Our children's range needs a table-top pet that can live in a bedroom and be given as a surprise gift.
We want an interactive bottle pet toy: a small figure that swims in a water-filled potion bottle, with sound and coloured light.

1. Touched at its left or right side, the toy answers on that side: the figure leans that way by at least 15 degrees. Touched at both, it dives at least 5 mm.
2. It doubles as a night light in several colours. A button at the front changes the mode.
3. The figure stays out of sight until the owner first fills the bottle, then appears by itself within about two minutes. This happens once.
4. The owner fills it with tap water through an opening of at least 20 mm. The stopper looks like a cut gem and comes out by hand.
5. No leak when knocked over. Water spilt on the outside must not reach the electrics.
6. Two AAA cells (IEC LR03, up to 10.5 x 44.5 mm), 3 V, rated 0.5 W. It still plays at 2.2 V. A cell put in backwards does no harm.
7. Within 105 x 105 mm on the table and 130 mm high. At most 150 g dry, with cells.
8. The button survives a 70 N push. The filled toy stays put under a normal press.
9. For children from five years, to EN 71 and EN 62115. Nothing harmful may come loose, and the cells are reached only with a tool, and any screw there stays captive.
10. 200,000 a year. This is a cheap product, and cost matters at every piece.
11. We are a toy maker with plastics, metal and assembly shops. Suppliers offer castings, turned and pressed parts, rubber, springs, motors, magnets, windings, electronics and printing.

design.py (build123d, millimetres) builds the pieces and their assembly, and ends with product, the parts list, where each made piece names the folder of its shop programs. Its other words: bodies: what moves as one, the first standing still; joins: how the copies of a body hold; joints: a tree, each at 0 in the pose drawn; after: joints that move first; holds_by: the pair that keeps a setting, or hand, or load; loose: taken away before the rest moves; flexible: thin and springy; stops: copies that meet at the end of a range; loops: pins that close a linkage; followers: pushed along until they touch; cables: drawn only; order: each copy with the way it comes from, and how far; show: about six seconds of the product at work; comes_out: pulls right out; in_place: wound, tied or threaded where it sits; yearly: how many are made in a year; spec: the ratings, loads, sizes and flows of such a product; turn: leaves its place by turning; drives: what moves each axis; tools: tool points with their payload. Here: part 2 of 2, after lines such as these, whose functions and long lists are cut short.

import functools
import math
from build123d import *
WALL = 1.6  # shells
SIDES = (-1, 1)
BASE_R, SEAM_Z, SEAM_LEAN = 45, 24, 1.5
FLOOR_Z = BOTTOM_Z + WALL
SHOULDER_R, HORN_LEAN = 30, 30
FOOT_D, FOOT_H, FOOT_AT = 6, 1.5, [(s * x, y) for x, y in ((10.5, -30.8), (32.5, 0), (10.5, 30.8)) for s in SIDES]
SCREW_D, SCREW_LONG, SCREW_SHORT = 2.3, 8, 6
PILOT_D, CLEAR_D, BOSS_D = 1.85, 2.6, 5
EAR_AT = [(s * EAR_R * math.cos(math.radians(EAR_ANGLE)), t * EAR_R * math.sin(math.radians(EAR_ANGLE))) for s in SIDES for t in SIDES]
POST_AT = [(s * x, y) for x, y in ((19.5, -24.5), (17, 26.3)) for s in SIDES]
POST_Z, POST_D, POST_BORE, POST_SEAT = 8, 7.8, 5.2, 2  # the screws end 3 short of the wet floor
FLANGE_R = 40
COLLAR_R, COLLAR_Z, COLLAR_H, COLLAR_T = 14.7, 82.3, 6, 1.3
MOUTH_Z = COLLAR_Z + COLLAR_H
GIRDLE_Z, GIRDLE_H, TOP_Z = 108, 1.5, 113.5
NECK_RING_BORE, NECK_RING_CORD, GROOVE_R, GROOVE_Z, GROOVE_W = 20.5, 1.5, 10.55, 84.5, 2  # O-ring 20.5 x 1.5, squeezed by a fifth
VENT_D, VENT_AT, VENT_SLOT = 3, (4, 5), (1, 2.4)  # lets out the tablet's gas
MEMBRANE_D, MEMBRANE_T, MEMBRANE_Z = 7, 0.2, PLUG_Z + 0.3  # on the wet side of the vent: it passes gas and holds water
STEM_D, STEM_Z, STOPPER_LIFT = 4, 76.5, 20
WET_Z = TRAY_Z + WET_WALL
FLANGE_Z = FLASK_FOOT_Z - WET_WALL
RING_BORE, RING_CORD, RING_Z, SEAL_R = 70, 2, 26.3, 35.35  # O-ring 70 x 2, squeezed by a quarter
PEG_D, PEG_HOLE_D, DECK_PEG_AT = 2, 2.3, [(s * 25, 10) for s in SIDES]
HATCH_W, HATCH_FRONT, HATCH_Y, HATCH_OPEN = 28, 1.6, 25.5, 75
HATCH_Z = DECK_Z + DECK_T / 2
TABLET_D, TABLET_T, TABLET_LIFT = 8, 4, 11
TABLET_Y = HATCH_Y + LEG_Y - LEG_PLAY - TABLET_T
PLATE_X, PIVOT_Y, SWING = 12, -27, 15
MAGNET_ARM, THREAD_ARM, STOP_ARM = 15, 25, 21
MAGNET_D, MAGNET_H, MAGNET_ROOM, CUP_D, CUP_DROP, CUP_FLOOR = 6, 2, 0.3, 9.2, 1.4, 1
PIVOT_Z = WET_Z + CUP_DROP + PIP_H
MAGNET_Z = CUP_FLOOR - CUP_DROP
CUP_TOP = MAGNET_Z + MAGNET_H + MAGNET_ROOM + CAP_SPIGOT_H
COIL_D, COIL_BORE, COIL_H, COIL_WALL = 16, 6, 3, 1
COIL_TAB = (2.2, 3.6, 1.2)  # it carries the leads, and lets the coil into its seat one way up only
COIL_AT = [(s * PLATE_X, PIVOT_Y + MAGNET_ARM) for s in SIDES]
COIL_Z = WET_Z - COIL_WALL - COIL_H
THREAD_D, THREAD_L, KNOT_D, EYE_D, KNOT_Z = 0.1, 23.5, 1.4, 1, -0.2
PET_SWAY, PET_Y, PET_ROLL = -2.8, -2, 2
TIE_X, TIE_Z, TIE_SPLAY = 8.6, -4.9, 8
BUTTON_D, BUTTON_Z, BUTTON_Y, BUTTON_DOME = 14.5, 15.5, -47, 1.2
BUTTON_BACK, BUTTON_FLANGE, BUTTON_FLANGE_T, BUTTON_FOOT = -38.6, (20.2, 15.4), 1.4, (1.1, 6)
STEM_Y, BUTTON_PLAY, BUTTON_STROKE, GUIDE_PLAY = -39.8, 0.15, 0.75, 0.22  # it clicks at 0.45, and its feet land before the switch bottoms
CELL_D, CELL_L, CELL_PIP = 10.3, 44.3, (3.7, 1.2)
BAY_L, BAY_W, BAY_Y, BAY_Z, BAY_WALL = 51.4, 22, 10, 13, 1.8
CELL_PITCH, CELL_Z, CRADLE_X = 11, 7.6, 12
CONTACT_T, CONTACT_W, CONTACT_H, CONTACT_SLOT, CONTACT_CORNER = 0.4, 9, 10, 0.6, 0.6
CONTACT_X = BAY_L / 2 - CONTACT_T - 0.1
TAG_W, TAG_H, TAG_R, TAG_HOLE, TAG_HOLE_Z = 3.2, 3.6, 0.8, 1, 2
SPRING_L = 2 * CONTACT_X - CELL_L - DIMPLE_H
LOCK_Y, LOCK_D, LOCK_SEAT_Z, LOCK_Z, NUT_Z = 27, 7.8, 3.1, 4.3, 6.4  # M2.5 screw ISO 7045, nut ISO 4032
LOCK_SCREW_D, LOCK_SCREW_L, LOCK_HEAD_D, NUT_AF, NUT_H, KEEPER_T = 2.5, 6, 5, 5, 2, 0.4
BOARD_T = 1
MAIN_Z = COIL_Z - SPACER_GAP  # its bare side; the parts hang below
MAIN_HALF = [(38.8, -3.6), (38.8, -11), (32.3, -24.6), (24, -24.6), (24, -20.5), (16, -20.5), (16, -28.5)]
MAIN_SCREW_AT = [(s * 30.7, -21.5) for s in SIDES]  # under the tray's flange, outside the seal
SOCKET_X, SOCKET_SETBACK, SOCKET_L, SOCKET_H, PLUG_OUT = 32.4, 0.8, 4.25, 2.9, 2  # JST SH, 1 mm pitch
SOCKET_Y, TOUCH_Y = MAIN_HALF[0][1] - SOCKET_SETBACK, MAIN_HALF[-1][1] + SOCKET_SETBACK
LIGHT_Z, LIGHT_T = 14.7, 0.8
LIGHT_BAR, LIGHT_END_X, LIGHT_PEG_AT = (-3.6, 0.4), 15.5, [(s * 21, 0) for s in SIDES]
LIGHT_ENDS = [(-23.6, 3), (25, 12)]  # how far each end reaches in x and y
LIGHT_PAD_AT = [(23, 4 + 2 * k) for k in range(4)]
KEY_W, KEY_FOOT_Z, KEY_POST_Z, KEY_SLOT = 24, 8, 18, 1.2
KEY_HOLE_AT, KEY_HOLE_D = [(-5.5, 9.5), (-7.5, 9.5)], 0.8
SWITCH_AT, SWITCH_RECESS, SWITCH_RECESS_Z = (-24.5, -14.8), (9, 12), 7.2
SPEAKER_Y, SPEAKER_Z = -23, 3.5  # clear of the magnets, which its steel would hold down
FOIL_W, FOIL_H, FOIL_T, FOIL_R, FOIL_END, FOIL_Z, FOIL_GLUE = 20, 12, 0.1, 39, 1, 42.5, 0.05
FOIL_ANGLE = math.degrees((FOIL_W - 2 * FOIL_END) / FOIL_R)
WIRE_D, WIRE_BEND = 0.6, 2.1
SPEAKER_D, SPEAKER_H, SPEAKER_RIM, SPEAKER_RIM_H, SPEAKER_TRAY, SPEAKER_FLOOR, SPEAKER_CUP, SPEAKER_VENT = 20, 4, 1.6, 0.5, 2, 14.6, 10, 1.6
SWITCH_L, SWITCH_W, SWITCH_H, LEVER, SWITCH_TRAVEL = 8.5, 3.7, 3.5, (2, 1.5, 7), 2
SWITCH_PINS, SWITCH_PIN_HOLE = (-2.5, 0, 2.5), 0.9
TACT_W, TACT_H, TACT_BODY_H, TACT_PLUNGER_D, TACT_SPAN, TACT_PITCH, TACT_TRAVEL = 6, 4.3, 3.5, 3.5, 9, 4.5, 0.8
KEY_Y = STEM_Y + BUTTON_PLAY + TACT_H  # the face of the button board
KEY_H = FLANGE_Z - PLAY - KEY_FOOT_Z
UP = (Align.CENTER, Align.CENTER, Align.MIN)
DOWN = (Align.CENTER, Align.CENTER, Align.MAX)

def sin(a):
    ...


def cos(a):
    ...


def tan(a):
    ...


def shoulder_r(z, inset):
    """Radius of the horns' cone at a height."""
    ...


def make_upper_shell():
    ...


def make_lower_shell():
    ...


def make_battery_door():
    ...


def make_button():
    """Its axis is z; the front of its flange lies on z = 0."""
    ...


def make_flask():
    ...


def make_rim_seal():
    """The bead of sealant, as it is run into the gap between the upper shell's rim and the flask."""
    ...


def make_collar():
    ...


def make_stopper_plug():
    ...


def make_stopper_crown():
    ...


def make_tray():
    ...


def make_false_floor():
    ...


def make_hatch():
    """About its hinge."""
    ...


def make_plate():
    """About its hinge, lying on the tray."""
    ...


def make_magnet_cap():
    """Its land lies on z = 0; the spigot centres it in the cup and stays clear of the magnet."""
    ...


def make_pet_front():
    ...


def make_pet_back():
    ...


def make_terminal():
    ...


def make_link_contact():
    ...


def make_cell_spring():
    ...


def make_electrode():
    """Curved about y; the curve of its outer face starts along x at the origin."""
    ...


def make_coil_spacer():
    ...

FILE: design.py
def make_main_board():
    """Parts side up; it is fitted upside down, so that its x runs against the product's."""
    x, y = -SWITCH_AT[0], SWITCH_AT[1]
    with BuildPart() as board:
        with BuildSketch() as plan:
            Polygon(*MAIN_HALF[::-1], *[(-u, v) for u, v in MAIN_HALF], align=None)
            fillet(plan.vertices(), 1)
            for places, d in ((MAIN_SCREW_AT, CLEAR_D), ([(x, y + k) for k in SWITCH_PINS], SWITCH_PIN_HOLE)):
                with Locations(*places):
                    Circle(d / 2, mode=Mode.SUBTRACT)
        extrude(amount=BOARD_T)
    return board.part


def make_light_board():
    (left, left_y), (right, right_y), (front, back) = *LIGHT_ENDS, LIGHT_BAR
    with BuildPart() as board:
        with BuildSketch() as plan:
            Polygon((left, front), (right, front), (right, right_y), (LIGHT_END_X, right_y), (LIGHT_END_X, back), (-LIGHT_END_X, back), (-LIGHT_END_X, left_y), (left, left_y), align=None)
            fillet(plan.vertices(), 1)
            with Locations(*LIGHT_PEG_AT):
                Circle(PEG_HOLE_D / 2, mode=Mode.SUBTRACT)
        extrude(amount=LIGHT_T)
    return board.part


def make_button_board():
    """Its y is the height above the table."""
    with BuildPart() as board:
        with BuildSketch():
            with Locations((0, KEY_FOOT_Z + KEY_H / 2)):
                RectangleRounded(KEY_W, KEY_H, 0.5)
            with Locations(*KEY_HOLE_AT):
                Circle(KEY_HOLE_D / 2, mode=Mode.SUBTRACT)
        extrude(amount=BOARD_T)
    return board.part


# ---------------------------------------------------------------- bought
def make_thread():
    """Nylon line, cut to length on a jig, which sets a soft bead on a knot at each end."""
    with BuildPart() as thread:
        Cylinder(THREAD_D / 2, THREAD_L, align=UP)
        with Locations((0, 0, 0), (0, 0, THREAD_L)):
            Sphere(KNOT_D / 2)
    return thread.part


def make_magnet():
    with BuildPart() as magnet:
        Cylinder(MAGNET_D / 2, MAGNET_H, align=UP)
        chamfer(magnet.edges().filter_by(GeomType.CIRCLE), 0.15)
    return magnet.part


def make_coil():
    with BuildPart() as coil:
        Cylinder(COIL_D / 2, COIL_H, align=UP)
        Cylinder(COIL_BORE / 2, COIL_H, align=UP, mode=Mode.SUBTRACT)
        fillet(coil.edges().filter_by(GeomType.CIRCLE), 0.3)
        with Locations((COIL_D / 2 + COIL_TAB[0], 0)):
            Box(COIL_TAB[0] + 1, *COIL_TAB[1:], align=(Align.MAX, Align.CENTER, Align.MIN))
    return coil.part


def make_o_ring(bore, cord):
    with BuildPart() as ring:
        Torus((bore + cord) / 2, cord / 2)
    return ring.part


def make_vent_membrane():
    with BuildPart() as membrane:
        Cylinder(MEMBRANE_D / 2, MEMBRANE_T, align=DOWN)
    return membrane.part


def make_tablet():
    with BuildPart() as tablet:
        Cylinder(TABLET_D / 2, TABLET_T, align=UP)
        chamfer(tablet.edges().filter_by(GeomType.CIRCLE), 0.3)
    return tablet.part


def make_foot():
    with BuildPart() as foot:
        Cone(FOOT_D / 2 - 0.5, FOOT_D / 2, FOOT_H, align=DOWN)
    return foot.part


def make_cell():
    with BuildPart() as cell:
        Cylinder(CELL_D / 2, CELL_L - CELL_PIP[1], align=UP)
        fillet(cell.edges().filter_by(GeomType.CIRCLE), 0.5)
        Cylinder(CELL_PIP[0] / 2, CELL_L, align=UP)
    return cell.part


def pan_screw(d, length, head_d, head_h, point):
    with BuildPart() as screw:
        Cylinder(head_d / 2, head_h, align=UP)
        fillet(screw.edges().group_by(Axis.Z)[-1], head_h * 0.45)
        with BuildSketch(Plane.XZ):
            Polygon((0, 0), (0, -length), (point[0] / 2, -length), (d / 2, point[1] - length), (d / 2, 0), align=None)
        revolve(axis=Axis.Z)
        with Locations((0, 0, head_h)):
            for turn in (0, 90):
                Box(d, d / 4, head_h * 0.6, rotation=(0, 0, turn), align=DOWN, mode=Mode.SUBTRACT)
    return screw.part


def make_shell_screw():
    return pan_screw(SCREW_D, SCREW_LONG, 4.4, 1.9, (0.5, 1.8))


def make_board_screw():
    return pan_screw(SCREW_D, SCREW_SHORT, 4.4, 1.9, (0.5, 1.8))


def make_door_screw():
    return pan_screw(LOCK_SCREW_D, LOCK_SCREW_L, LOCK_HEAD_D, 2.1, (1.9, 0.3))


def make_door_nut():
    with BuildPart() as nut:
        with BuildSketch():
            RegularPolygon(NUT_AF / 2, 6, major_radius=False)
            Circle(LOCK_SCREW_D / 2, mode=Mode.SUBTRACT)
        extrude(amount=NUT_H)
    return nut.part


def make_screw_keeper():
    with BuildPart() as washer:
        Cylinder(LOCK_HEAD_D / 2, KEEPER_T, align=UP)
        Cylinder(LOCK_SCREW_D / 2 - 0.02, KEEPER_T, align=UP, mode=Mode.SUBTRACT)
    return washer.part


def plug_nose(ways, grip=0):
    """The keyed outline of a plug's nose, seen from the front."""
    with BuildSketch(Plane.XZ) as nose:
        with Locations((0, SOCKET_H / 2)):
            Rectangle(ways + 0.6 + grip, SOCKET_H - 1 + grip)
        with Locations((0, SOCKET_H / 2 - 0.5)):
            Rectangle(ways + 1.2, 0.6)
    return nose.sketch


def make_socket(ways):
    """Its mouth lies on y = 0 and faces -y."""
    with BuildPart() as socket:
        Box(ways + 2, SOCKET_L, SOCKET_H, align=(Align.CENTER, Align.MIN, Align.MIN))
        extrude(plug_nose(ways), amount=3, dir=(0, 1, 0), mode=Mode.SUBTRACT)
    return socket.part


def make_plug(ways):
    with BuildPart() as plug:
        with Locations((0, 0, SOCKET_H / 2)):
            Box(ways + 2, PLUG_OUT, SOCKET_H - 0.2, align=(Align.CENTER, Align.MAX, Align.CENTER))
        extrude(plug_nose(ways, 0.04), amount=2.9, dir=(0, 1, 0))
    return plug.part


def make_speaker_basket():
    a, b, g = SPEAKER_D / 2 - SPEAKER_RIM - 0.8, SPEAKER_FLOOR / 2, -SPEAKER_RIM_H
    with BuildPart() as basket:
        with BuildSketch(Plane.XZ):
            with BuildLine():
                Polyline((0, -SPEAKER_TRAY), (b, -SPEAKER_TRAY), (a, g), (SPEAKER_D / 2, g), (SPEAKER_D / 2, g - 0.5), (a + 0.5, g - 0.5), (b + 0.4, -SPEAKER_TRAY - 0.5), (0, -SPEAKER_TRAY - 0.5), close=True)
            make_face()
        revolve(axis=Axis.Z)
        with PolarLocations((SPEAKER_CUP + SPEAKER_FLOOR) / 4, 6):
            Cylinder(SPEAKER_VENT / 2, 2 * SPEAKER_H, mode=Mode.SUBTRACT)
        with Locations((0, 0, -SPEAKER_H)):
            Cylinder(SPEAKER_CUP / 2, SPEAKER_H - SPEAKER_TRAY, align=UP)
        fillet(basket.edges().group_by(Axis.Z)[0], 0.5)
    return basket.part


def make_speaker_cone():
    a, g, c = SPEAKER_D / 2 - SPEAKER_RIM, -SPEAKER_RIM_H, SPEAKER_CUP * 0.36
    roll, low = 0.07 * SPEAKER_D, -SPEAKER_TRAY + 0.6
    with BuildPart() as cone:
        with BuildSketch(Plane.XZ):
            with BuildLine():
                for up in (0, 0.25):
                    Line((a - 0.02, g + up), (a - 0.8, g + up))
                    ThreePointArc((a - 0.8, g + up), (a - 0.8 - roll / 2, g + up + 0.1 * roll), (a - 0.8 - roll, g + up))
                    Line((a - 0.8 - roll, g + up), (c, low + up))
                    ThreePointArc((c, low + up), (c / 2, low + up + 0.19 * c), (0, low + up + 0.25 * c))
                Line((a - 0.02, g), (a - 0.02, g + 0.25))
                Line((0, low + 0.25 * c), (0, low + 0.25 * c + 0.25))
            make_face()
        revolve(axis=Axis.Z)
    return cone.part


def make_speaker_gasket():
    with BuildPart() as gasket:
        Cylinder(SPEAKER_D / 2, SPEAKER_RIM_H, align=DOWN)
        Cylinder(SPEAKER_D / 2 - SPEAKER_RIM, SPEAKER_RIM_H, align=DOWN, mode=Mode.SUBTRACT)
    return gasket.part


SPEAKER_TAG_AT = [(s * SPEAKER_CUP / 10, -(SPEAKER_FLOOR + SPEAKER_CUP) / 4, -SPEAKER_TRAY - 1.1) for s in SIDES]


def make_speaker_terminals():
    wide = (SPEAKER_FLOOR - SPEAKER_CUP) / 2 - 0.6
    with BuildPart() as terminals:
        with Locations((0, SPEAKER_TAG_AT[0][1], -SPEAKER_TRAY - 0.5)):
            Box(SPEAKER_CUP * 0.38, wide, 0.6, align=DOWN)
        with Locations(*SPEAKER_TAG_AT):
            Cylinder(SPEAKER_CUP * 0.08, 0.2, align=DOWN)
    return terminals.part


def make_power_switch_body():
    with BuildPart() as body:
        Box(SWITCH_L - 0.4, SWITCH_W - 0.4, SWITCH_H, align=UP)
        with Locations((0, 0, SWITCH_H)):
            Box(SWITCH_L, SWITCH_W, SWITCH_H - 0.8, align=DOWN)
            Box(LEVER[0] + SWITCH_TRAVEL + 0.2, LEVER[1] + 0.2, 2, mode=Mode.SUBTRACT)
        with Locations(*[(x, 0, -1.2) for x in SWITCH_PINS]):
            Box(0.6, 0.4, 4)
    return body.part


def make_power_switch_lever():
    with BuildPart() as lever:
        with Locations((-SWITCH_TRAVEL / 2, 0, SWITCH_H - 0.95)):
            Box(LEVER[0], LEVER[1], LEVER[2] + 0.95, align=UP)
    return lever.part


def make_tact_switch_body():
    side = TACT_W / 2
    leg = [(side - 0.3, 1), (side - 0.3, 1.3), (side + 0.7, 1.3), (side + 0.7, 0.3), (TACT_SPAN / 2, 0.3), (TACT_SPAN / 2, 0), (side + 0.4, 0), (side + 0.4, 1)]
    with BuildPart() as body:
        Box(TACT_W, TACT_W, TACT_BODY_H - 0.4, align=UP)
        with Locations((0, 0, TACT_BODY_H)):
            Box(TACT_W - 0.3, TACT_W - 0.3, 0.4, align=DOWN)
            Cylinder(TACT_PLUNGER_D / 2 + 0.1, 2 * (0.8 + TACT_TRAVEL), mode=Mode.SUBTRACT)
        for s in SIDES:
            with BuildSketch(Plane.XZ.offset(s * TACT_PITCH / 2)):
                Polygon(*leg[::-1], align=None)
                mirror(about=Plane.YZ)
            extrude(amount=0.35, both=True)
    return body.part


def make_tact_switch_plunger():
    with BuildPart() as plunger:
        with Locations((0, 0, TACT_H)):
            Cylinder(TACT_PLUNGER_D / 2, TACT_H - TACT_BODY_H + 0.8, align=DOWN)
        chamfer(plunger.faces().sort_by(Axis.Z)[-1].edges(), 0.15)
    return plunger.part


def plate_place(side, angle):
    return Location((side * PLATE_X, PIVOT_Y, PIVOT_Z), (angle, 0, 0))


def knot_at(side, angle):
    return (plate_place(side, angle) * Location((0, THREAD_ARM, KNOT_Z))).position


def pet_place():
    """The pet floats up until its right thread is taut."""
    rolled = Location((PET_SWAY, PET_Y, 0), (0, -PET_ROLL, 0))
    gap = (rolled * Location((TIE_X, 0, TIE_Z))).position - knot_at(1, SWING)
    return Location((0, 0, math.sqrt(THREAD_L ** 2 - gap.X ** 2 - gap.Y ** 2) - gap.Z)) * rolled


PET = pet_place()
TIE = {s: (PET * Location((s * TIE_X, 0, TIE_Z))).position for s in SIDES}
ANGLE = {1: SWING, -1: min((SWING * k / 1000 for k in range(1000)), key=lambda a: abs((TIE[-1] - knot_at(-1, a)).length - THREAD_L))}
PLATE = {s: plate_place(s, ANGLE[s]) for s in SIDES}
KNOT = {s: knot_at(s, ANGLE[s]) for s in SIDES}
THREAD = {s: Plane(KNOT[s], z_dir=TIE[s] - KNOT[s]).location for s in SIDES}

FLIP = (0, 180, 0)
PARTS_Z = MAIN_Z - BOARD_T
SWITCH = Location((*SWITCH_AT, PARTS_Z), (0, 180, 90))
KEY = Location((0, KEY_Y, BUTTON_Z), (90, 0, 0))
SPEAKER = Location((0, SPEAKER_Y, SPEAKER_Z), (0, 180, 90))
SOCKET = {6: Location((-SOCKET_X, SOCKET_Y, PARTS_Z), (0, 180, 180)), 8: Location((SOCKET_X, SOCKET_Y, PARTS_Z), (0, 180, 180)), 2: Location((0, TOUCH_Y, PARTS_Z), FLIP)}
FRONT_CELL_Y, REAR_CELL_Y = [BAY_Y + s * CELL_PITCH / 2 for s in SIDES]


def upright(x, y, z, way):
    """For a piece whose z points along x or against it, and whose y points up."""
    return Plane((x, y, z), x_dir=(0, way, 0), z_dir=(way, 0, 0)).location


def foil_place(side):
    inward = Vector(-side * cos(HORN_LEAN), 0, -sin(HORN_LEAN))
    middle = Plane((side * shoulder_r(FOIL_Z, WALL + FOIL_GLUE), 0, FOIL_Z), x_dir=(0, -side, 0), z_dir=inward).location
    return middle * Location((0, 0, FOIL_R), (0, FOIL_ANGLE / 2, 0)) * Location((0, 0, -FOIL_R))


if __name__ == "__main__":
    plate, cap, magnet, thread, coil, spacer = make_plate(), make_magnet_cap(), make_magnet(), make_thread(), make_coil(), make_coil_spacer()
    terminal, spring, cell, electrode, shell_screw, board_screw, foot = make_terminal(), make_cell_spring(), make_cell(), make_electrode(), make_shell_screw(), make_board_screw(), make_foot()
    assembly = Compound(children=[
        Location() * make_lower_shell(),  # Lower shell-1
        Location() * make_upper_shell(),  # Upper shell-1
        Location() * make_battery_door(),  # Battery door-1
        Location((0, BUTTON_BACK, BUTTON_Z), (90, 0, 0)) * make_button(),  # Button-1
        Location() * make_flask(),  # Flask-1
        Location((0, 0, COLLAR_Z)) * make_collar(),  # Collar-1
        Location() * make_stopper_plug(),  # Stopper plug-1
        Location() * make_stopper_crown(),  # Stopper crown-1
        Location() * make_tray(),  # Tray-1
        Location((0, 0, RING_Z)) * make_o_ring(RING_BORE, RING_CORD),  # O-ring-1
        Location((0, 0, GROOVE_Z)) * make_o_ring(NECK_RING_BORE, NECK_RING_CORD),  # Stopper ring-1
        Location((*VENT_AT, MEMBRANE_Z)) * make_vent_membrane(),  # Vent membrane-1
        Location() * make_rim_seal(),  # Rim seal-1
        *[Location((*at, FOOT_H)) * foot for at in FOOT_AT],  # Foot
        Location() * make_false_floor(),  # False floor-1
        Location((0, HATCH_Y, HATCH_Z)) * make_hatch(),  # Hatch-1
        Location((0, TABLET_Y, WET_Z + TABLET_D / 2), (-90, 0, 0)) * make_tablet(),  # Tablet-1
        *[PLATE[s] * plate for s in SIDES],  # Plate
        *[PLATE[s] * Location((0, MAGNET_ARM, MAGNET_Z)) * magnet for s in SIDES],  # Magnet
        *[PLATE[s] * Location((0, MAGNET_ARM, CUP_TOP)) * cap for s in SIDES],  # Magnet cap
        *[THREAD[s] * thread for s in SIDES],  # Thread
        PET * make_pet_front(),  # Pet front-1
        PET * make_pet_back(),  # Pet back-1
        *[Location((*at, COIL_Z)) * coil for at in COIL_AT],  # Coil
        *[Location((*at, MAIN_Z)) * spacer for at in COIL_AT],  # Coil spacer
        Location((0, 0, MAIN_Z), FLIP) * make_main_board(),  # Main board-1
        Location((0, 0, LIGHT_Z)) * make_light_board(),  # Light board-1
        Location((0, KEY_Y + BOARD_T, 0), (90, 0, 0)) * make_button_board(),  # Button board-1
        KEY * make_tact_switch_body(),  # Mode switch body-1
        KEY * make_tact_switch_plunger(),  # Mode switch plunger-1
        SWITCH * make_power_switch_body(),  # Power switch body-1
        SWITCH * make_power_switch_lever(),  # Power switch lever-1
        SOCKET[6] * make_socket(6),  # Base socket-1
        SOCKET[8] * make_socket(8),  # Tray socket-1
        SOCKET[2] * make_socket(2),  # Touch socket-1
        SOCKET[6] * make_plug(6),  # Base plug-1
        SOCKET[8] * make_plug(8),  # Tray plug-1
        SOCKET[2] * make_plug(2),  # Touch plug-1
        SPEAKER * make_speaker_basket(),  # Speaker basket-1
        SPEAKER * make_speaker_cone(),  # Speaker cone-1
        SPEAKER * make_speaker_gasket(),  # Speaker gasket-1
        SPEAKER * make_speaker_terminals(),  # Speaker terminals-1
        *[foil_place(s) * electrode for s in SIDES],  # Electrode
        *[upright(-CONTACT_X - CONTACT_T, y, BAY_Z, 1) * terminal for y in (FRONT_CELL_Y, REAR_CELL_Y)],  # Terminal
        upright(CONTACT_X + CONTACT_T, BAY_Y, BAY_Z, -1) * make_link_contact(),  # Link contact-1
        upright(CONTACT_X, FRONT_CELL_Y, CELL_Z, -1) * spring,  # Cell spring-1
        upright(-CONTACT_X, REAR_CELL_Y, CELL_Z, 1) * spring,  # Cell spring-2
        upright(CONTACT_X - SPRING_L, FRONT_CELL_Y, CELL_Z, -1) * cell,  # Cell-1
        upright(SPRING_L - CONTACT_X, REAR_CELL_Y, CELL_Z, 1) * cell,  # Cell-2
        *[Location((*at, FLANGE_Z), FLIP) * shell_screw for at in EAR_AT],  # Shell screw
        *[Location((*at, POST_Z - POST_SEAT), FLIP) * shell_screw for at in POST_AT],  # Shell screw
        *[Location((*at, PARTS_Z), FLIP) * board_screw for at in MAIN_SCREW_AT],  # Board screw
        Location((0, LOCK_Y, LOCK_SEAT_Z), FLIP) * make_door_screw(),  # Door screw-1
        Location((0, LOCK_Y, LOCK_Z)) * make_screw_keeper(),  # Screw keeper-1
        Location((0, LOCK_Y, NUT_Z)) * make_door_nut(),  # Door nut-1
    ])


# ---------------------------------------------------------------- leads
def wire(colour, *corners):
    """A lead along straight runs, bent round each corner."""
    corners = [Vector(c) for c in corners]
    ways = [(b - a).normalized() for a, b in zip(corners, corners[1:])]
    through = [(corners[0], ways[0])]
    for corner, a, b in zip(corners[1:], ways, ways[1:]):
        back = WIRE_BEND * tan(a.get_angle(b) / 2)
        through += [(corner - a * back, a), (corner + b * back, b)]
    return {"d": WIRE_D, "finish": colour + " plastic", "through": [["frame", list(p), list(way)] for p, way in through + [(corners[-1], ways[-1])]]}


PLUG_Y, PLUG_WIRE_Z, HIGH_Z, LOW_Z, TURN_Y = SOCKET_Y + PLUG_OUT, PARTS_Z - SOCKET_H / 2, COIL_Z + COIL_TAB[2] / 2, 5.8, 2
BASE_WAY = [-SOCKET_X + 2.5 - k for k in range(6)]
TRAY_WAY = [SOCKET_X - 3.5 + k for k in range(8)]


def into_plug(x, y, z):
    return (x, y, z), (x, y, PLUG_WIRE_Z), (x, PLUG_Y, PLUG_WIRE_Z)


def cell_lead(k, y):
    """With a loop, so that the lower shell hangs 25 below the bottle while the plug goes in."""
    z, lane, loop_y = BAY_Z + TAG_HOLE_Z, BASE_WAY[0] + 1.3 * k, BAY_Y + BAY_W / 2 + 2.5 * k
    return wire(("red", "black")[k], (-CONTACT_X - CONTACT_T, y, z), (lane, y, z), (lane, loop_y, z), *into_plug(BASE_WAY[k], loop_y, z)[1:])


def speaker_lead(k):
    tag, lane = (SPEAKER * Location(SPEAKER_TAG_AT[1 - k])).position + (0, 0, WIRE_D / 2 + 0.2), 0.8 * k
    return wire("white", tag, (-13.5 - lane, tag.Y, tag.Z), (-13.5 - lane, -4 - lane, tag.Z), (BASE_WAY[2 + k], -4 - lane, LOW_Z), *into_plug(BASE_WAY[2 + k], TURN_Y + 1, LOW_Z))


def button_lead(k):
    (x, z), lane = KEY_HOLE_AT[k], 0.8 * k
    return wire("yellow", (x, KEY_Y + BOARD_T, z), (x, -26 - lane, z), (-16.8 - lane, -18, z - 0.6), (-16.8 - lane, -5.8 - lane, z - 0.6), (BASE_WAY[4 + k], -5.8 - lane, LOW_Z + 0.6), *into_plug(BASE_WAY[4 + k], TURN_Y + 1, LOW_Z))


def coil_lead(side, k):
    """The start of each winding is orange and goes to plus; its finish is brown."""
    (x, y), lane, colour = COIL_AT[side > 0], 0.8 * k, ("orange", "brown")[k]
    start = (x + COIL_D / 2 + COIL_TAB[0], y + 0.4 - lane)
    if side > 0:
        run = [start, (TRAY_WAY[k], start[1])]
    else:
        run = [start, (1.3 - lane, start[1]), (1.3 - lane, -21 - lane), (15 + lane / 2, -21 - lane), (21 + lane / 2, -15.5 - lane), (TRAY_WAY[2 + k], -15.5 - lane)]
    return wire(colour, *[(*p, HIGH_Z) for p in run], *into_plug(run[-1][0], TURN_Y, HIGH_Z))


def light_lead(k):
    (x, y), z = LIGHT_PAD_AT[k], LIGHT_Z + LIGHT_T + WIRE_D / 2
    return wire(("white", "red", "green", "blue")[k], (x, y, z), *into_plug(TRAY_WAY[4 + k], y, z))


def touch_lead(side):
    y, rise_r, lean_r = TOUCH_Y - PLUG_OUT, FLANGE_R + 0.6, WALL + FOIL_GLUE + FOIL_T + WIRE_D / 2
    knee_z, end_z = FOIL_Z - (rise_r - shoulder_r(FOIL_Z, lean_r)) / tan(HORN_LEAN), FOIL_Z - FOIL_H / 3 - 0.2
    run = [(0.5, y, PLUG_WIRE_Z), (0.5, y - 2.6, PLUG_WIRE_Z), (6, y - 2.6, PLUG_WIRE_Z), (12, y - 0.8, PLUG_WIRE_Z), (22, y - 0.8, 12), (31, -27.3, 16.5), (39, -14, 18.5), (rise_r, 0, 19), (rise_r, 0, knee_z), (shoulder_r(end_z, lean_r), 0, end_z)]
    return wire("grey", *[(side * u, v, z) for u, v, z in run])


# ---------------------------------------------------------------- product
def made(name, material, finish, **more):
    return {name: {"folder": name.lower().replace(" ", "_"), "material": material, "finish": finish, **more}}


def unit(bought, parts, **more):
    return {name: {"bought": bought, "material": material, "finish": finish, "grams": grams, **more} for name, (material, finish, grams) in parts.items()}


def put(names, way, travel):
    return {"put": names.split(", "), "from": list(way), "travel": travel}


def group(name, first, *steps):
    return {"group": name, "steps": [{"put": first.split(", ")}, *steps]}


RED, GREEN, AQUA = "#b3121c plastic", "#1fd69a plastic", "#2cc0ee clear plastic"
PEARL = "#5fe9f7 plastic"
LOUDSPEAKER = "small loudspeaker 20 x 4, 32 ohm, 0.25 W"
ABOVE, BELOW = (0, 0, 1), (0, 0, -1)
NAME = {-1: "left", 1: "right"}
COPY = {-1: 1, 1: 2}
DOWN_STROKE = {s: -ANGLE[s] for s in SIDES}
UP_STROKE = {s: SWING - ANGLE[s] for s in SIDES}


def stroke(left, right, seconds):
    return {"move": {"left plate": (UP_STROKE, DOWN_STROKE)[left][-1], "right plate": (UP_STROKE, DOWN_STROKE)[right][1]}, "seconds": seconds}


product = {
    "name": "Interactive bottle pet toy",
    "yearly": 200000,
    "pieces": {
        **made("Lower shell", "ABS", RED), **made("Upper shell", "ABS", RED), **made("Battery door", "ABS", RED), **made("Button", "ABS", "#12813a plastic"),
        **made("Flask", "PC", AQUA), **made("Collar", "ABS", "#9a3f9c plastic"), **made("Stopper plug", "PC", AQUA), **made("Stopper crown", "PC", AQUA),
        **made("Tray", "ABS", "clear"),  # the clear grade, MABS, which takes screws without crazing
        **made("False floor", "ABS", PEARL), **made("Hatch", "ABS", PEARL), **made("Plate", "ABS", PEARL), **made("Magnet cap", "ABS", PEARL),
        **made("Pet front", "ABS", GREEN), **made("Pet back", "ABS", GREEN),
        **made("Terminal", "steel DC01", "nickel"), **made("Link contact", "steel DC01", "nickel"), **made("Cell spring", "spring steel", "nickel"),
        **made("Electrode", "copper", "copper", flexible=True), **made("Coil spacer", "foam", "black rubber"),
        **made("Main board", "FR4", "green"), **made("Light board", "FR4", "white"), **made("Button board", "FR4", "green"),
        "O-ring": {"bought": "ORING 70x2", "material": "silicone"},
        "Stopper ring": {"bought": "ORING 20.5x1.5", "material": "silicone"},  # 40 Shore A: the stopper comes out with about 6 N wet and 19 N dry
        **unit("self-adhesive hydrophobic vent membrane 7 x 0.2, expanded PTFE, watertight to 0.5 bar", {"Vent membrane": ("polyester-backed membrane", "white plastic", 0.005)}),
        **unit("clear neutral-cure silicone sealant, dispensed as a bead", {"Rim seal": ("sealant", "clear", 0.3)}),
        **unit("effervescent tablet 8 x 4, citric acid and sodium bicarbonate", {"Tablet": ("pressed powder", "white plastic", 0.3)}),
        "Foot": {"bought": "FOOT 6x1.5"},
        "Magnet": {"bought": "MAGNET 6x2"},  # neodymium N52, magnetised after the cap is welded, in a nest that takes the plate one way only: north is up in both
        "Cell": {"bought": "CELL AAA", "grams": 11.5},
        "Shell screw": {"bought": "TAPPING 2.3x8"},
        "Board screw": {"bought": "TAPPING 2.3x6"},
        "Door screw": {"bought": "ISO7045 M2.5x6"},
        "Door nut": {"bought": "ISO4032 M2.5"},
        **unit("push-on retaining washer M2.5", {"Screw keeper": ("PA6", "white plastic", 0.01)}),
        "Thread": {"bought": "nylon monofilament line 0.1 mm", "material": "PA6", "finish": "clear", "grams": 0.003, "flexible": True},
        **unit("self-bonded air-core coil 16 x 6 x 3 with lead tab, 650 turns, 50 ohm, 3 V 0.18 W", {"Coil": ("copper", "copper", 1.9)}),
        **unit("tactile switch 6 x 6 x 4.3, surface mount, rubber plunger, 1.6 N, clicks at 0.3, overtravel 0.5", {"Mode switch body": ("pa6", "black plastic", 0.25), "Mode switch plunger": ("pom", "grey plastic", 0.025)}),
        **unit("slide switch SPDT, 8.5 x 3.7, 2 mm travel, lever 7", {"Power switch body": ("zinc steel", "zinc steel", 0.37), "Power switch lever": ("pom", "black plastic", 0.04)}),
        **unit(LOUDSPEAKER, {"Speaker basket": ("zinc steel", "zinc steel", 2.4), "Speaker gasket": ("grey board", "grey", 0.04), "Speaker terminals": ("epoxy board with solder pads", "green", 0.01)}),
        **unit(LOUDSPEAKER, {"Speaker cone": ("paper or polyester film", "black", 0.08)}, flexible=True),
        **{f"{name} {kind}": {"bought": f"JST SH {ways}-way keyed {kind}, 1 mm pitch, 1 A", "material": "PA6", "finish": "white plastic", "grams": 0.02 * ways}
           for name, ways in (("Base", 6), ("Tray", 8), ("Touch", 2)) for kind in ("socket", "plug")},
    },
    "bodies": {
        "frame": ["Lower shell-1"],
        **{f"{NAME[s]} plate": [f"Plate-{COPY[s]}", f"Magnet-{COPY[s]}", f"Magnet cap-{COPY[s]}"] for s in SIDES},
        **{f"{NAME[s]} thread": [f"Thread-{COPY[s]}"] for s in SIDES},
        "pet": ["Pet front-1", "Pet back-1"],
        "hatch": ["Hatch-1"],
        "tablet": ["Tablet-1"],
        "stopper": ["Stopper plug-1", "Stopper crown-1", "Stopper ring-1", "Vent membrane-1"],
        "button": ["Button-1"],
        "plunger": ["Mode switch plunger-1"],
        "lever": ["Power switch lever-1"],
    },

    "joins": [
        # The pet and the collar are solvent cemented. The welds are ultrasonic, drawn without the ridges that melt away
        # The false floor is only pegged and held down by the flask: it lifts out when the four screws of the bottle are undone
        ["Pet front-1", "Pet back-1", "glue"], ["Stopper crown-1", "Stopper plug-1", "weld"], ["Collar-1", "Flask-1", "glue"], ["Vent membrane-1", "Stopper plug-1", "glue"],
        ["Rim seal-1", "Flask-1", "glue"], ["Rim seal-1", "Upper shell-1", "glue"],
        *[[f"Foot-{k + 1}", "Lower shell-1", "glue"] for k in range(len(FOOT_AT))],
        *[[f"Magnet-{k}", f"Plate-{k}", "glue"] for k in (1, 2)],
        *[[f"Magnet cap-{k}", f"Plate-{k}", "weld"] for k in (1, 2)],
        *[[f"Coil-{k}", "Tray-1", "glue"] for k in (1, 2)],
        *[[f"Coil spacer-{k}", f"Coil-{k}", "glue"] for k in (1, 2)],
        *[[f"Electrode-{k}", "Upper shell-1", "glue"] for k in (1, 2)],
        ["Light board-1", "Tray-1", "glue"], ["Speaker gasket-1", "Lower shell-1", "glue"],  # hot melt, which peels off for a repair
        *[[name, "Lower shell-1", "press"] for name in ("Terminal-1", "Terminal-2", "Link contact-1")],  # by their barbs
        ["Cell spring-1", "Link contact-1", "solder"], ["Cell spring-2", "Terminal-2", "solder"], ["Screw keeper-1", "Door screw-1", "press"],  # the keeper catches in the screw's thread
        ["Mode switch body-1", "Button board-1", "solder"], ["Power switch body-1", "Main board-1", "solder"],
        *[[f"{name} socket-1", "Main board-1", "solder"] for name in ("Base", "Tray", "Touch")],
        *[[f"{name} plug-1", f"{name} socket-1", "press"] for name in ("Base", "Tray", "Touch")],  # friction locks that unplug by hand
    ],
    "joints": [
        *[{"name": f"{NAME[s]} plate", "type": "hinge", "on": "frame", "moves": f"{NAME[s]} plate", "at": list(PLATE[s].position), "axis": [1, 0, 0], "range": [DOWN_STROKE[s], UP_STROKE[s]],
           "after": {f"{NAME[-s]} plate": 0}} for s in SIDES],  # each strokes while the other stays
        *[{"name": f"{NAME[s]} thread", "type": "ball", "on": f"{NAME[s]} plate", "moves": f"{NAME[s]} thread", "at": list(KNOT[s]), "axis": list((TIE[s] - KNOT[s]).normalized()), "range": [-20, 20], "holds_by": "load"} for s in SIDES],
        {"name": "pet", "type": "ball", "on": "left thread", "moves": "pet", "at": list(TIE[-1]), "axis": [0, 0, 1], "range": [-30, 30], "holds_by": "load"},
        {"name": "hatch", "type": "hinge", "on": "frame", "moves": "hatch", "at": [0, HATCH_Y, HATCH_Z], "axis": [-1, 0, 0], "range": [0, HATCH_OPEN], "holds_by": "load",
         "after": {"tablet": TABLET_LIFT}},  # the pet lifts it, and it sinks back
        {"name": "tablet", "type": "slide", "on": "frame", "moves": "tablet", "at": [0, TABLET_Y + TABLET_T / 2, WET_Z + TABLET_D / 2], "axis": [0, 0, 1], "range": [0, TABLET_LIFT], "loose": True},
        {"name": "stopper", "type": "slide", "on": "frame", "moves": "stopper", "at": [0, 0, MOUTH_Z], "axis": [0, 0, 1], "range": [0, STOPPER_LIFT], "comes_out": True, "holds_by": ["Stopper ring-1", "Flask-1"]},
        {"name": "button", "type": "slide", "on": "frame", "moves": "button", "at": [0, BUTTON_BACK - 2, BUTTON_Z], "axis": [0, 1, 0], "range": [0, BUTTON_STROKE]},
        {"name": "mode switch", "type": "slide", "on": "frame", "moves": "plunger", "at": [0, KEY_Y - TACT_H, BUTTON_Z], "axis": [0, 1, 0], "range": [0, TACT_TRAVEL]},
        {"name": "power switch", "type": "slide", "on": "frame", "moves": "lever", "at": [*SWITCH_AT, PARTS_Z - SWITCH_H / 2], "axis": [0, 1, 0], "range": [0, SWITCH_TRAVEL]},
    ],
    "loops": [{"between": ["right thread", "pet"], "at": list(TIE[1]), "axis": [0, 1, 0], "type": "ball"}],
    "followers": [{"joint": "mode switch", "between": ["Mode switch plunger-1", "Button-1"], "toward": -1}],
    "stops": [
        *[{"joint": f"{NAME[s]} plate", "at": at[s], "between": [f"Plate-{COPY[s]}", on]} for s in SIDES for at, on in ((DOWN_STROKE, "Tray-1"), (UP_STROKE, "False floor-1"))],
        *[{"joint": "hatch", "at": at, "between": ["Hatch-1", "Tray-1"]} for at in (0, HATCH_OPEN)],
        {"joint": "button", "at": 0, "between": ["Button-1", "Lower shell-1"]}, {"joint": "button", "at": BUTTON_STROKE, "between": ["Button-1", "Button board-1"]},
    ],
    # Both magnets have north up, and both coils lie tab down with their start on plus, so each coil pulls its own plate down. On a plate, in mN m:
    #   coil, 39 ampere-turns   0.14 at the top of the stroke, 0.46 at the bottom; three quarters of that from spent cells
    #   the pet's 10.2 mN       0.125 level; 0.09 on the high plate and 0.16 on the low one at the full roll of 21 degrees
    #   weight in water 0.055; steel of speaker, cells and screws 0.005; the magnets repel, with 0.034 up on the high plate and down on the low one
    # That leaves 0.06 or more to raise or hold up an idle plate in every pose, and 0.03 to start a stroke on spent cells.
    # Rated is the torque at the top of the stroke and peak that at the bottom, both at 60 mA
    "drives": [{"joint": f"{NAME[s]} plate", "by": [f"Coil-{COPY[s]}", f"Magnet-{COPY[s]}"], "rated": 0.00014, "peak": 0.00046, "speed": 120, "brake": False} for s in SIDES],
    "tools": [{"on": "Pet front-1", "at": list(PET.position), "payload_kg": 0}],  # the drives carry nothing but the pet
    # Rails: 3 V from the two cells, 0.3 A at most, by the red and black leads and the 0.5 A resettable fuse F1; 5 V, 30 mA, from the step-up converter U3, for the light.
    # The power switch lies in the plus line and is the stop: it cuts both rails, and the pet floats up. Every lead is 0.6 thick and bears 0.5 A.
    # Base plug: cells; speaker (white, the voice chip U2 through the driver Q6, 90 mA); mode switch (yellow, a pulled-up input of the controller U1).
    # Tray plug: right and left coil (orange plus; brown, drivers Q1 and Q2 with flyback diodes, 60 mA each); light board (white plus; red, green and blue, drivers Q3 to Q5, 10 mA each).
    # Touch plug: the electrode in each horn (grey, the touch inputs of U1). There is no brake, encoder or fan, and no lead enters the water.
    "cables": [cell_lead(0, FRONT_CELL_Y), cell_lead(1, REAR_CELL_Y), *map(speaker_lead, range(2)), *map(button_lead, range(2)),
               *[coil_lead(s, k) for s in SIDES for k in range(2)], *map(light_lead, range(4)), *map(touch_lead, SIDES)],
    "order": [
        {"put": ["Tray-1"]},
        *[step for s in SIDES for step in (
            group(f"{NAME[s]} plate", f"Plate-{COPY[s]}", *[put(f"{name}-{COPY[s]}", (0, -sin(ANGLE[s]), cos(ANGLE[s])), 6) for name in ("Magnet", "Magnet cap")]),
            put(f"@{NAME[s]} plate", ABOVE, 15))],
        put("Hatch-1", ABOVE, 5), put("O-ring-1", ABOVE, 8), put("False floor-1", ABOVE, 12),
        group("pet", "Pet back-1", put("Pet front-1", (0, -1, 0), 10)), put("@pet", ABOVE, 10),  # it is sealed and tested for leaks and lift as a piece of its own
        {"put": ["Thread-1", "Thread-2"], "in_place": "threaded"},  # their beads snap into the keyholes of the plates and the pet
        put("Tablet-1", ABOVE, 15),  # for sale the pet is first laid in its well and the hatch shut on it
        put("Flask-1", ABOVE, 45), put("Collar-1", ABOVE, 8),
        group("horns", "Upper shell-1", put("Electrode-1", (1, 0, 0), 10), put("Electrode-2", (-1, 0, 0), 10)), put("@horns", ABOVE, 70),
        put("Shell screw-1, Shell screw-2, Shell screw-3, Shell screw-4", BELOW, 20), {"put": ["Rim seal-1"], "in_place": "poured"},  # the bottle is then tested for leaks with air
        put("Coil-1, Coil-2", BELOW, 10), put("Coil spacer-1, Coil spacer-2", BELOW, 10), put("Light board-1", BELOW, 10),
        group("main board", "Main board-1", put("Base socket-1, Tray socket-1, Touch socket-1", BELOW, 5), put("Power switch body-1, Power switch lever-1", BELOW, 6)), put("@main board", BELOW, 10),
        put("Board screw-1, Board screw-2", BELOW, 10),
        put("Base plug-1, Tray plug-1", (0, 1, 0), 5), put("Touch plug-1", (0, -1, 0), 5),  # the base plug hangs on the lower shell's leads, and goes in just before that closes
        group("button board", "Button board-1", put("Mode switch body-1, Mode switch plunger-1", (0, -1, 0), 5)),
        group("link", "Link contact-1", put("Cell spring-1", (-1, 0, 0), 5)), group("minus terminal", "Terminal-2", put("Cell spring-2", (1, 0, 0), 5)),
        group("base", "Lower shell-1", put("Door nut-1", ABOVE, 22), {"put": ["Button-1"], "path": [[0, 15, 0], [0, 0, 20]]}, put("@button board", ABOVE, 20),
              put("Speaker basket-1, Speaker cone-1, Speaker gasket-1, Speaker terminals-1", ABOVE, 25), put("Terminal-1", BELOW, 18), put("@minus terminal", BELOW, 18), put("@link", BELOW, 15)),
        put("@base", BELOW, 30), put("Shell screw-5, Shell screw-6, Shell screw-7, Shell screw-8", BELOW, 20),
        put("Cell-1, Cell-2", BELOW, 15), put("Screw keeper-1", BELOW, 6),  # the keeper is pushed on the screw in the door, and the three go in as one
        {"put": ["Battery door-1"], "turn": {"at": [0, BAY_Y - BAY_W / 2 - BAY_WALL, FLOOR_Z], "axis": [-1, 0, 0], "angle": 12}, "path": [[0, 2.5, -0.5], [0, 0, -8]]},
        put("Door screw-1", BELOW, 12), put(", ".join(f"Foot-{k + 1}" for k in range(len(FOOT_AT))), BELOW, 5),
        group("stopper", "Stopper plug-1", put("Stopper crown-1", ABOVE, 5), put("Stopper ring-1", BELOW, 10), put("Vent membrane-1", BELOW, 8)), put("@stopper", ABOVE, 15),
    ],
    "show": [
        {"move": {"stopper": STOPPER_LIFT}, "seconds": 0.4}, {"move": {"stopper": 0, "tablet": TABLET_LIFT}, "seconds": 0.4},
        {"move": {"hatch": HATCH_OPEN}, "seconds": 0.4},
        {"move": {"hatch": 0, "button": BUTTON_STROKE}, "seconds": 0.4}, {"move": {"button": 0}, "seconds": 0.2}, {"light": True, "seconds": 0.2},
        *[stroke(left, right, 0.5) for left, right in ((1, 0), (0, 1), (1, 0), (0, 1), (0, 0), (1, 1), (0, 0), (1, 1), (0, 0))],
    ],
    "spec": {"size": [2 * BASE_R, 2 * BASE_R + 2, TOP_Z], "grams": 125, "volts": 3, "watts": 0.5,  # the dry mass is an estimate
             "loads": [{"joint": "button", "newtons": 70}]},  # a hard push
}
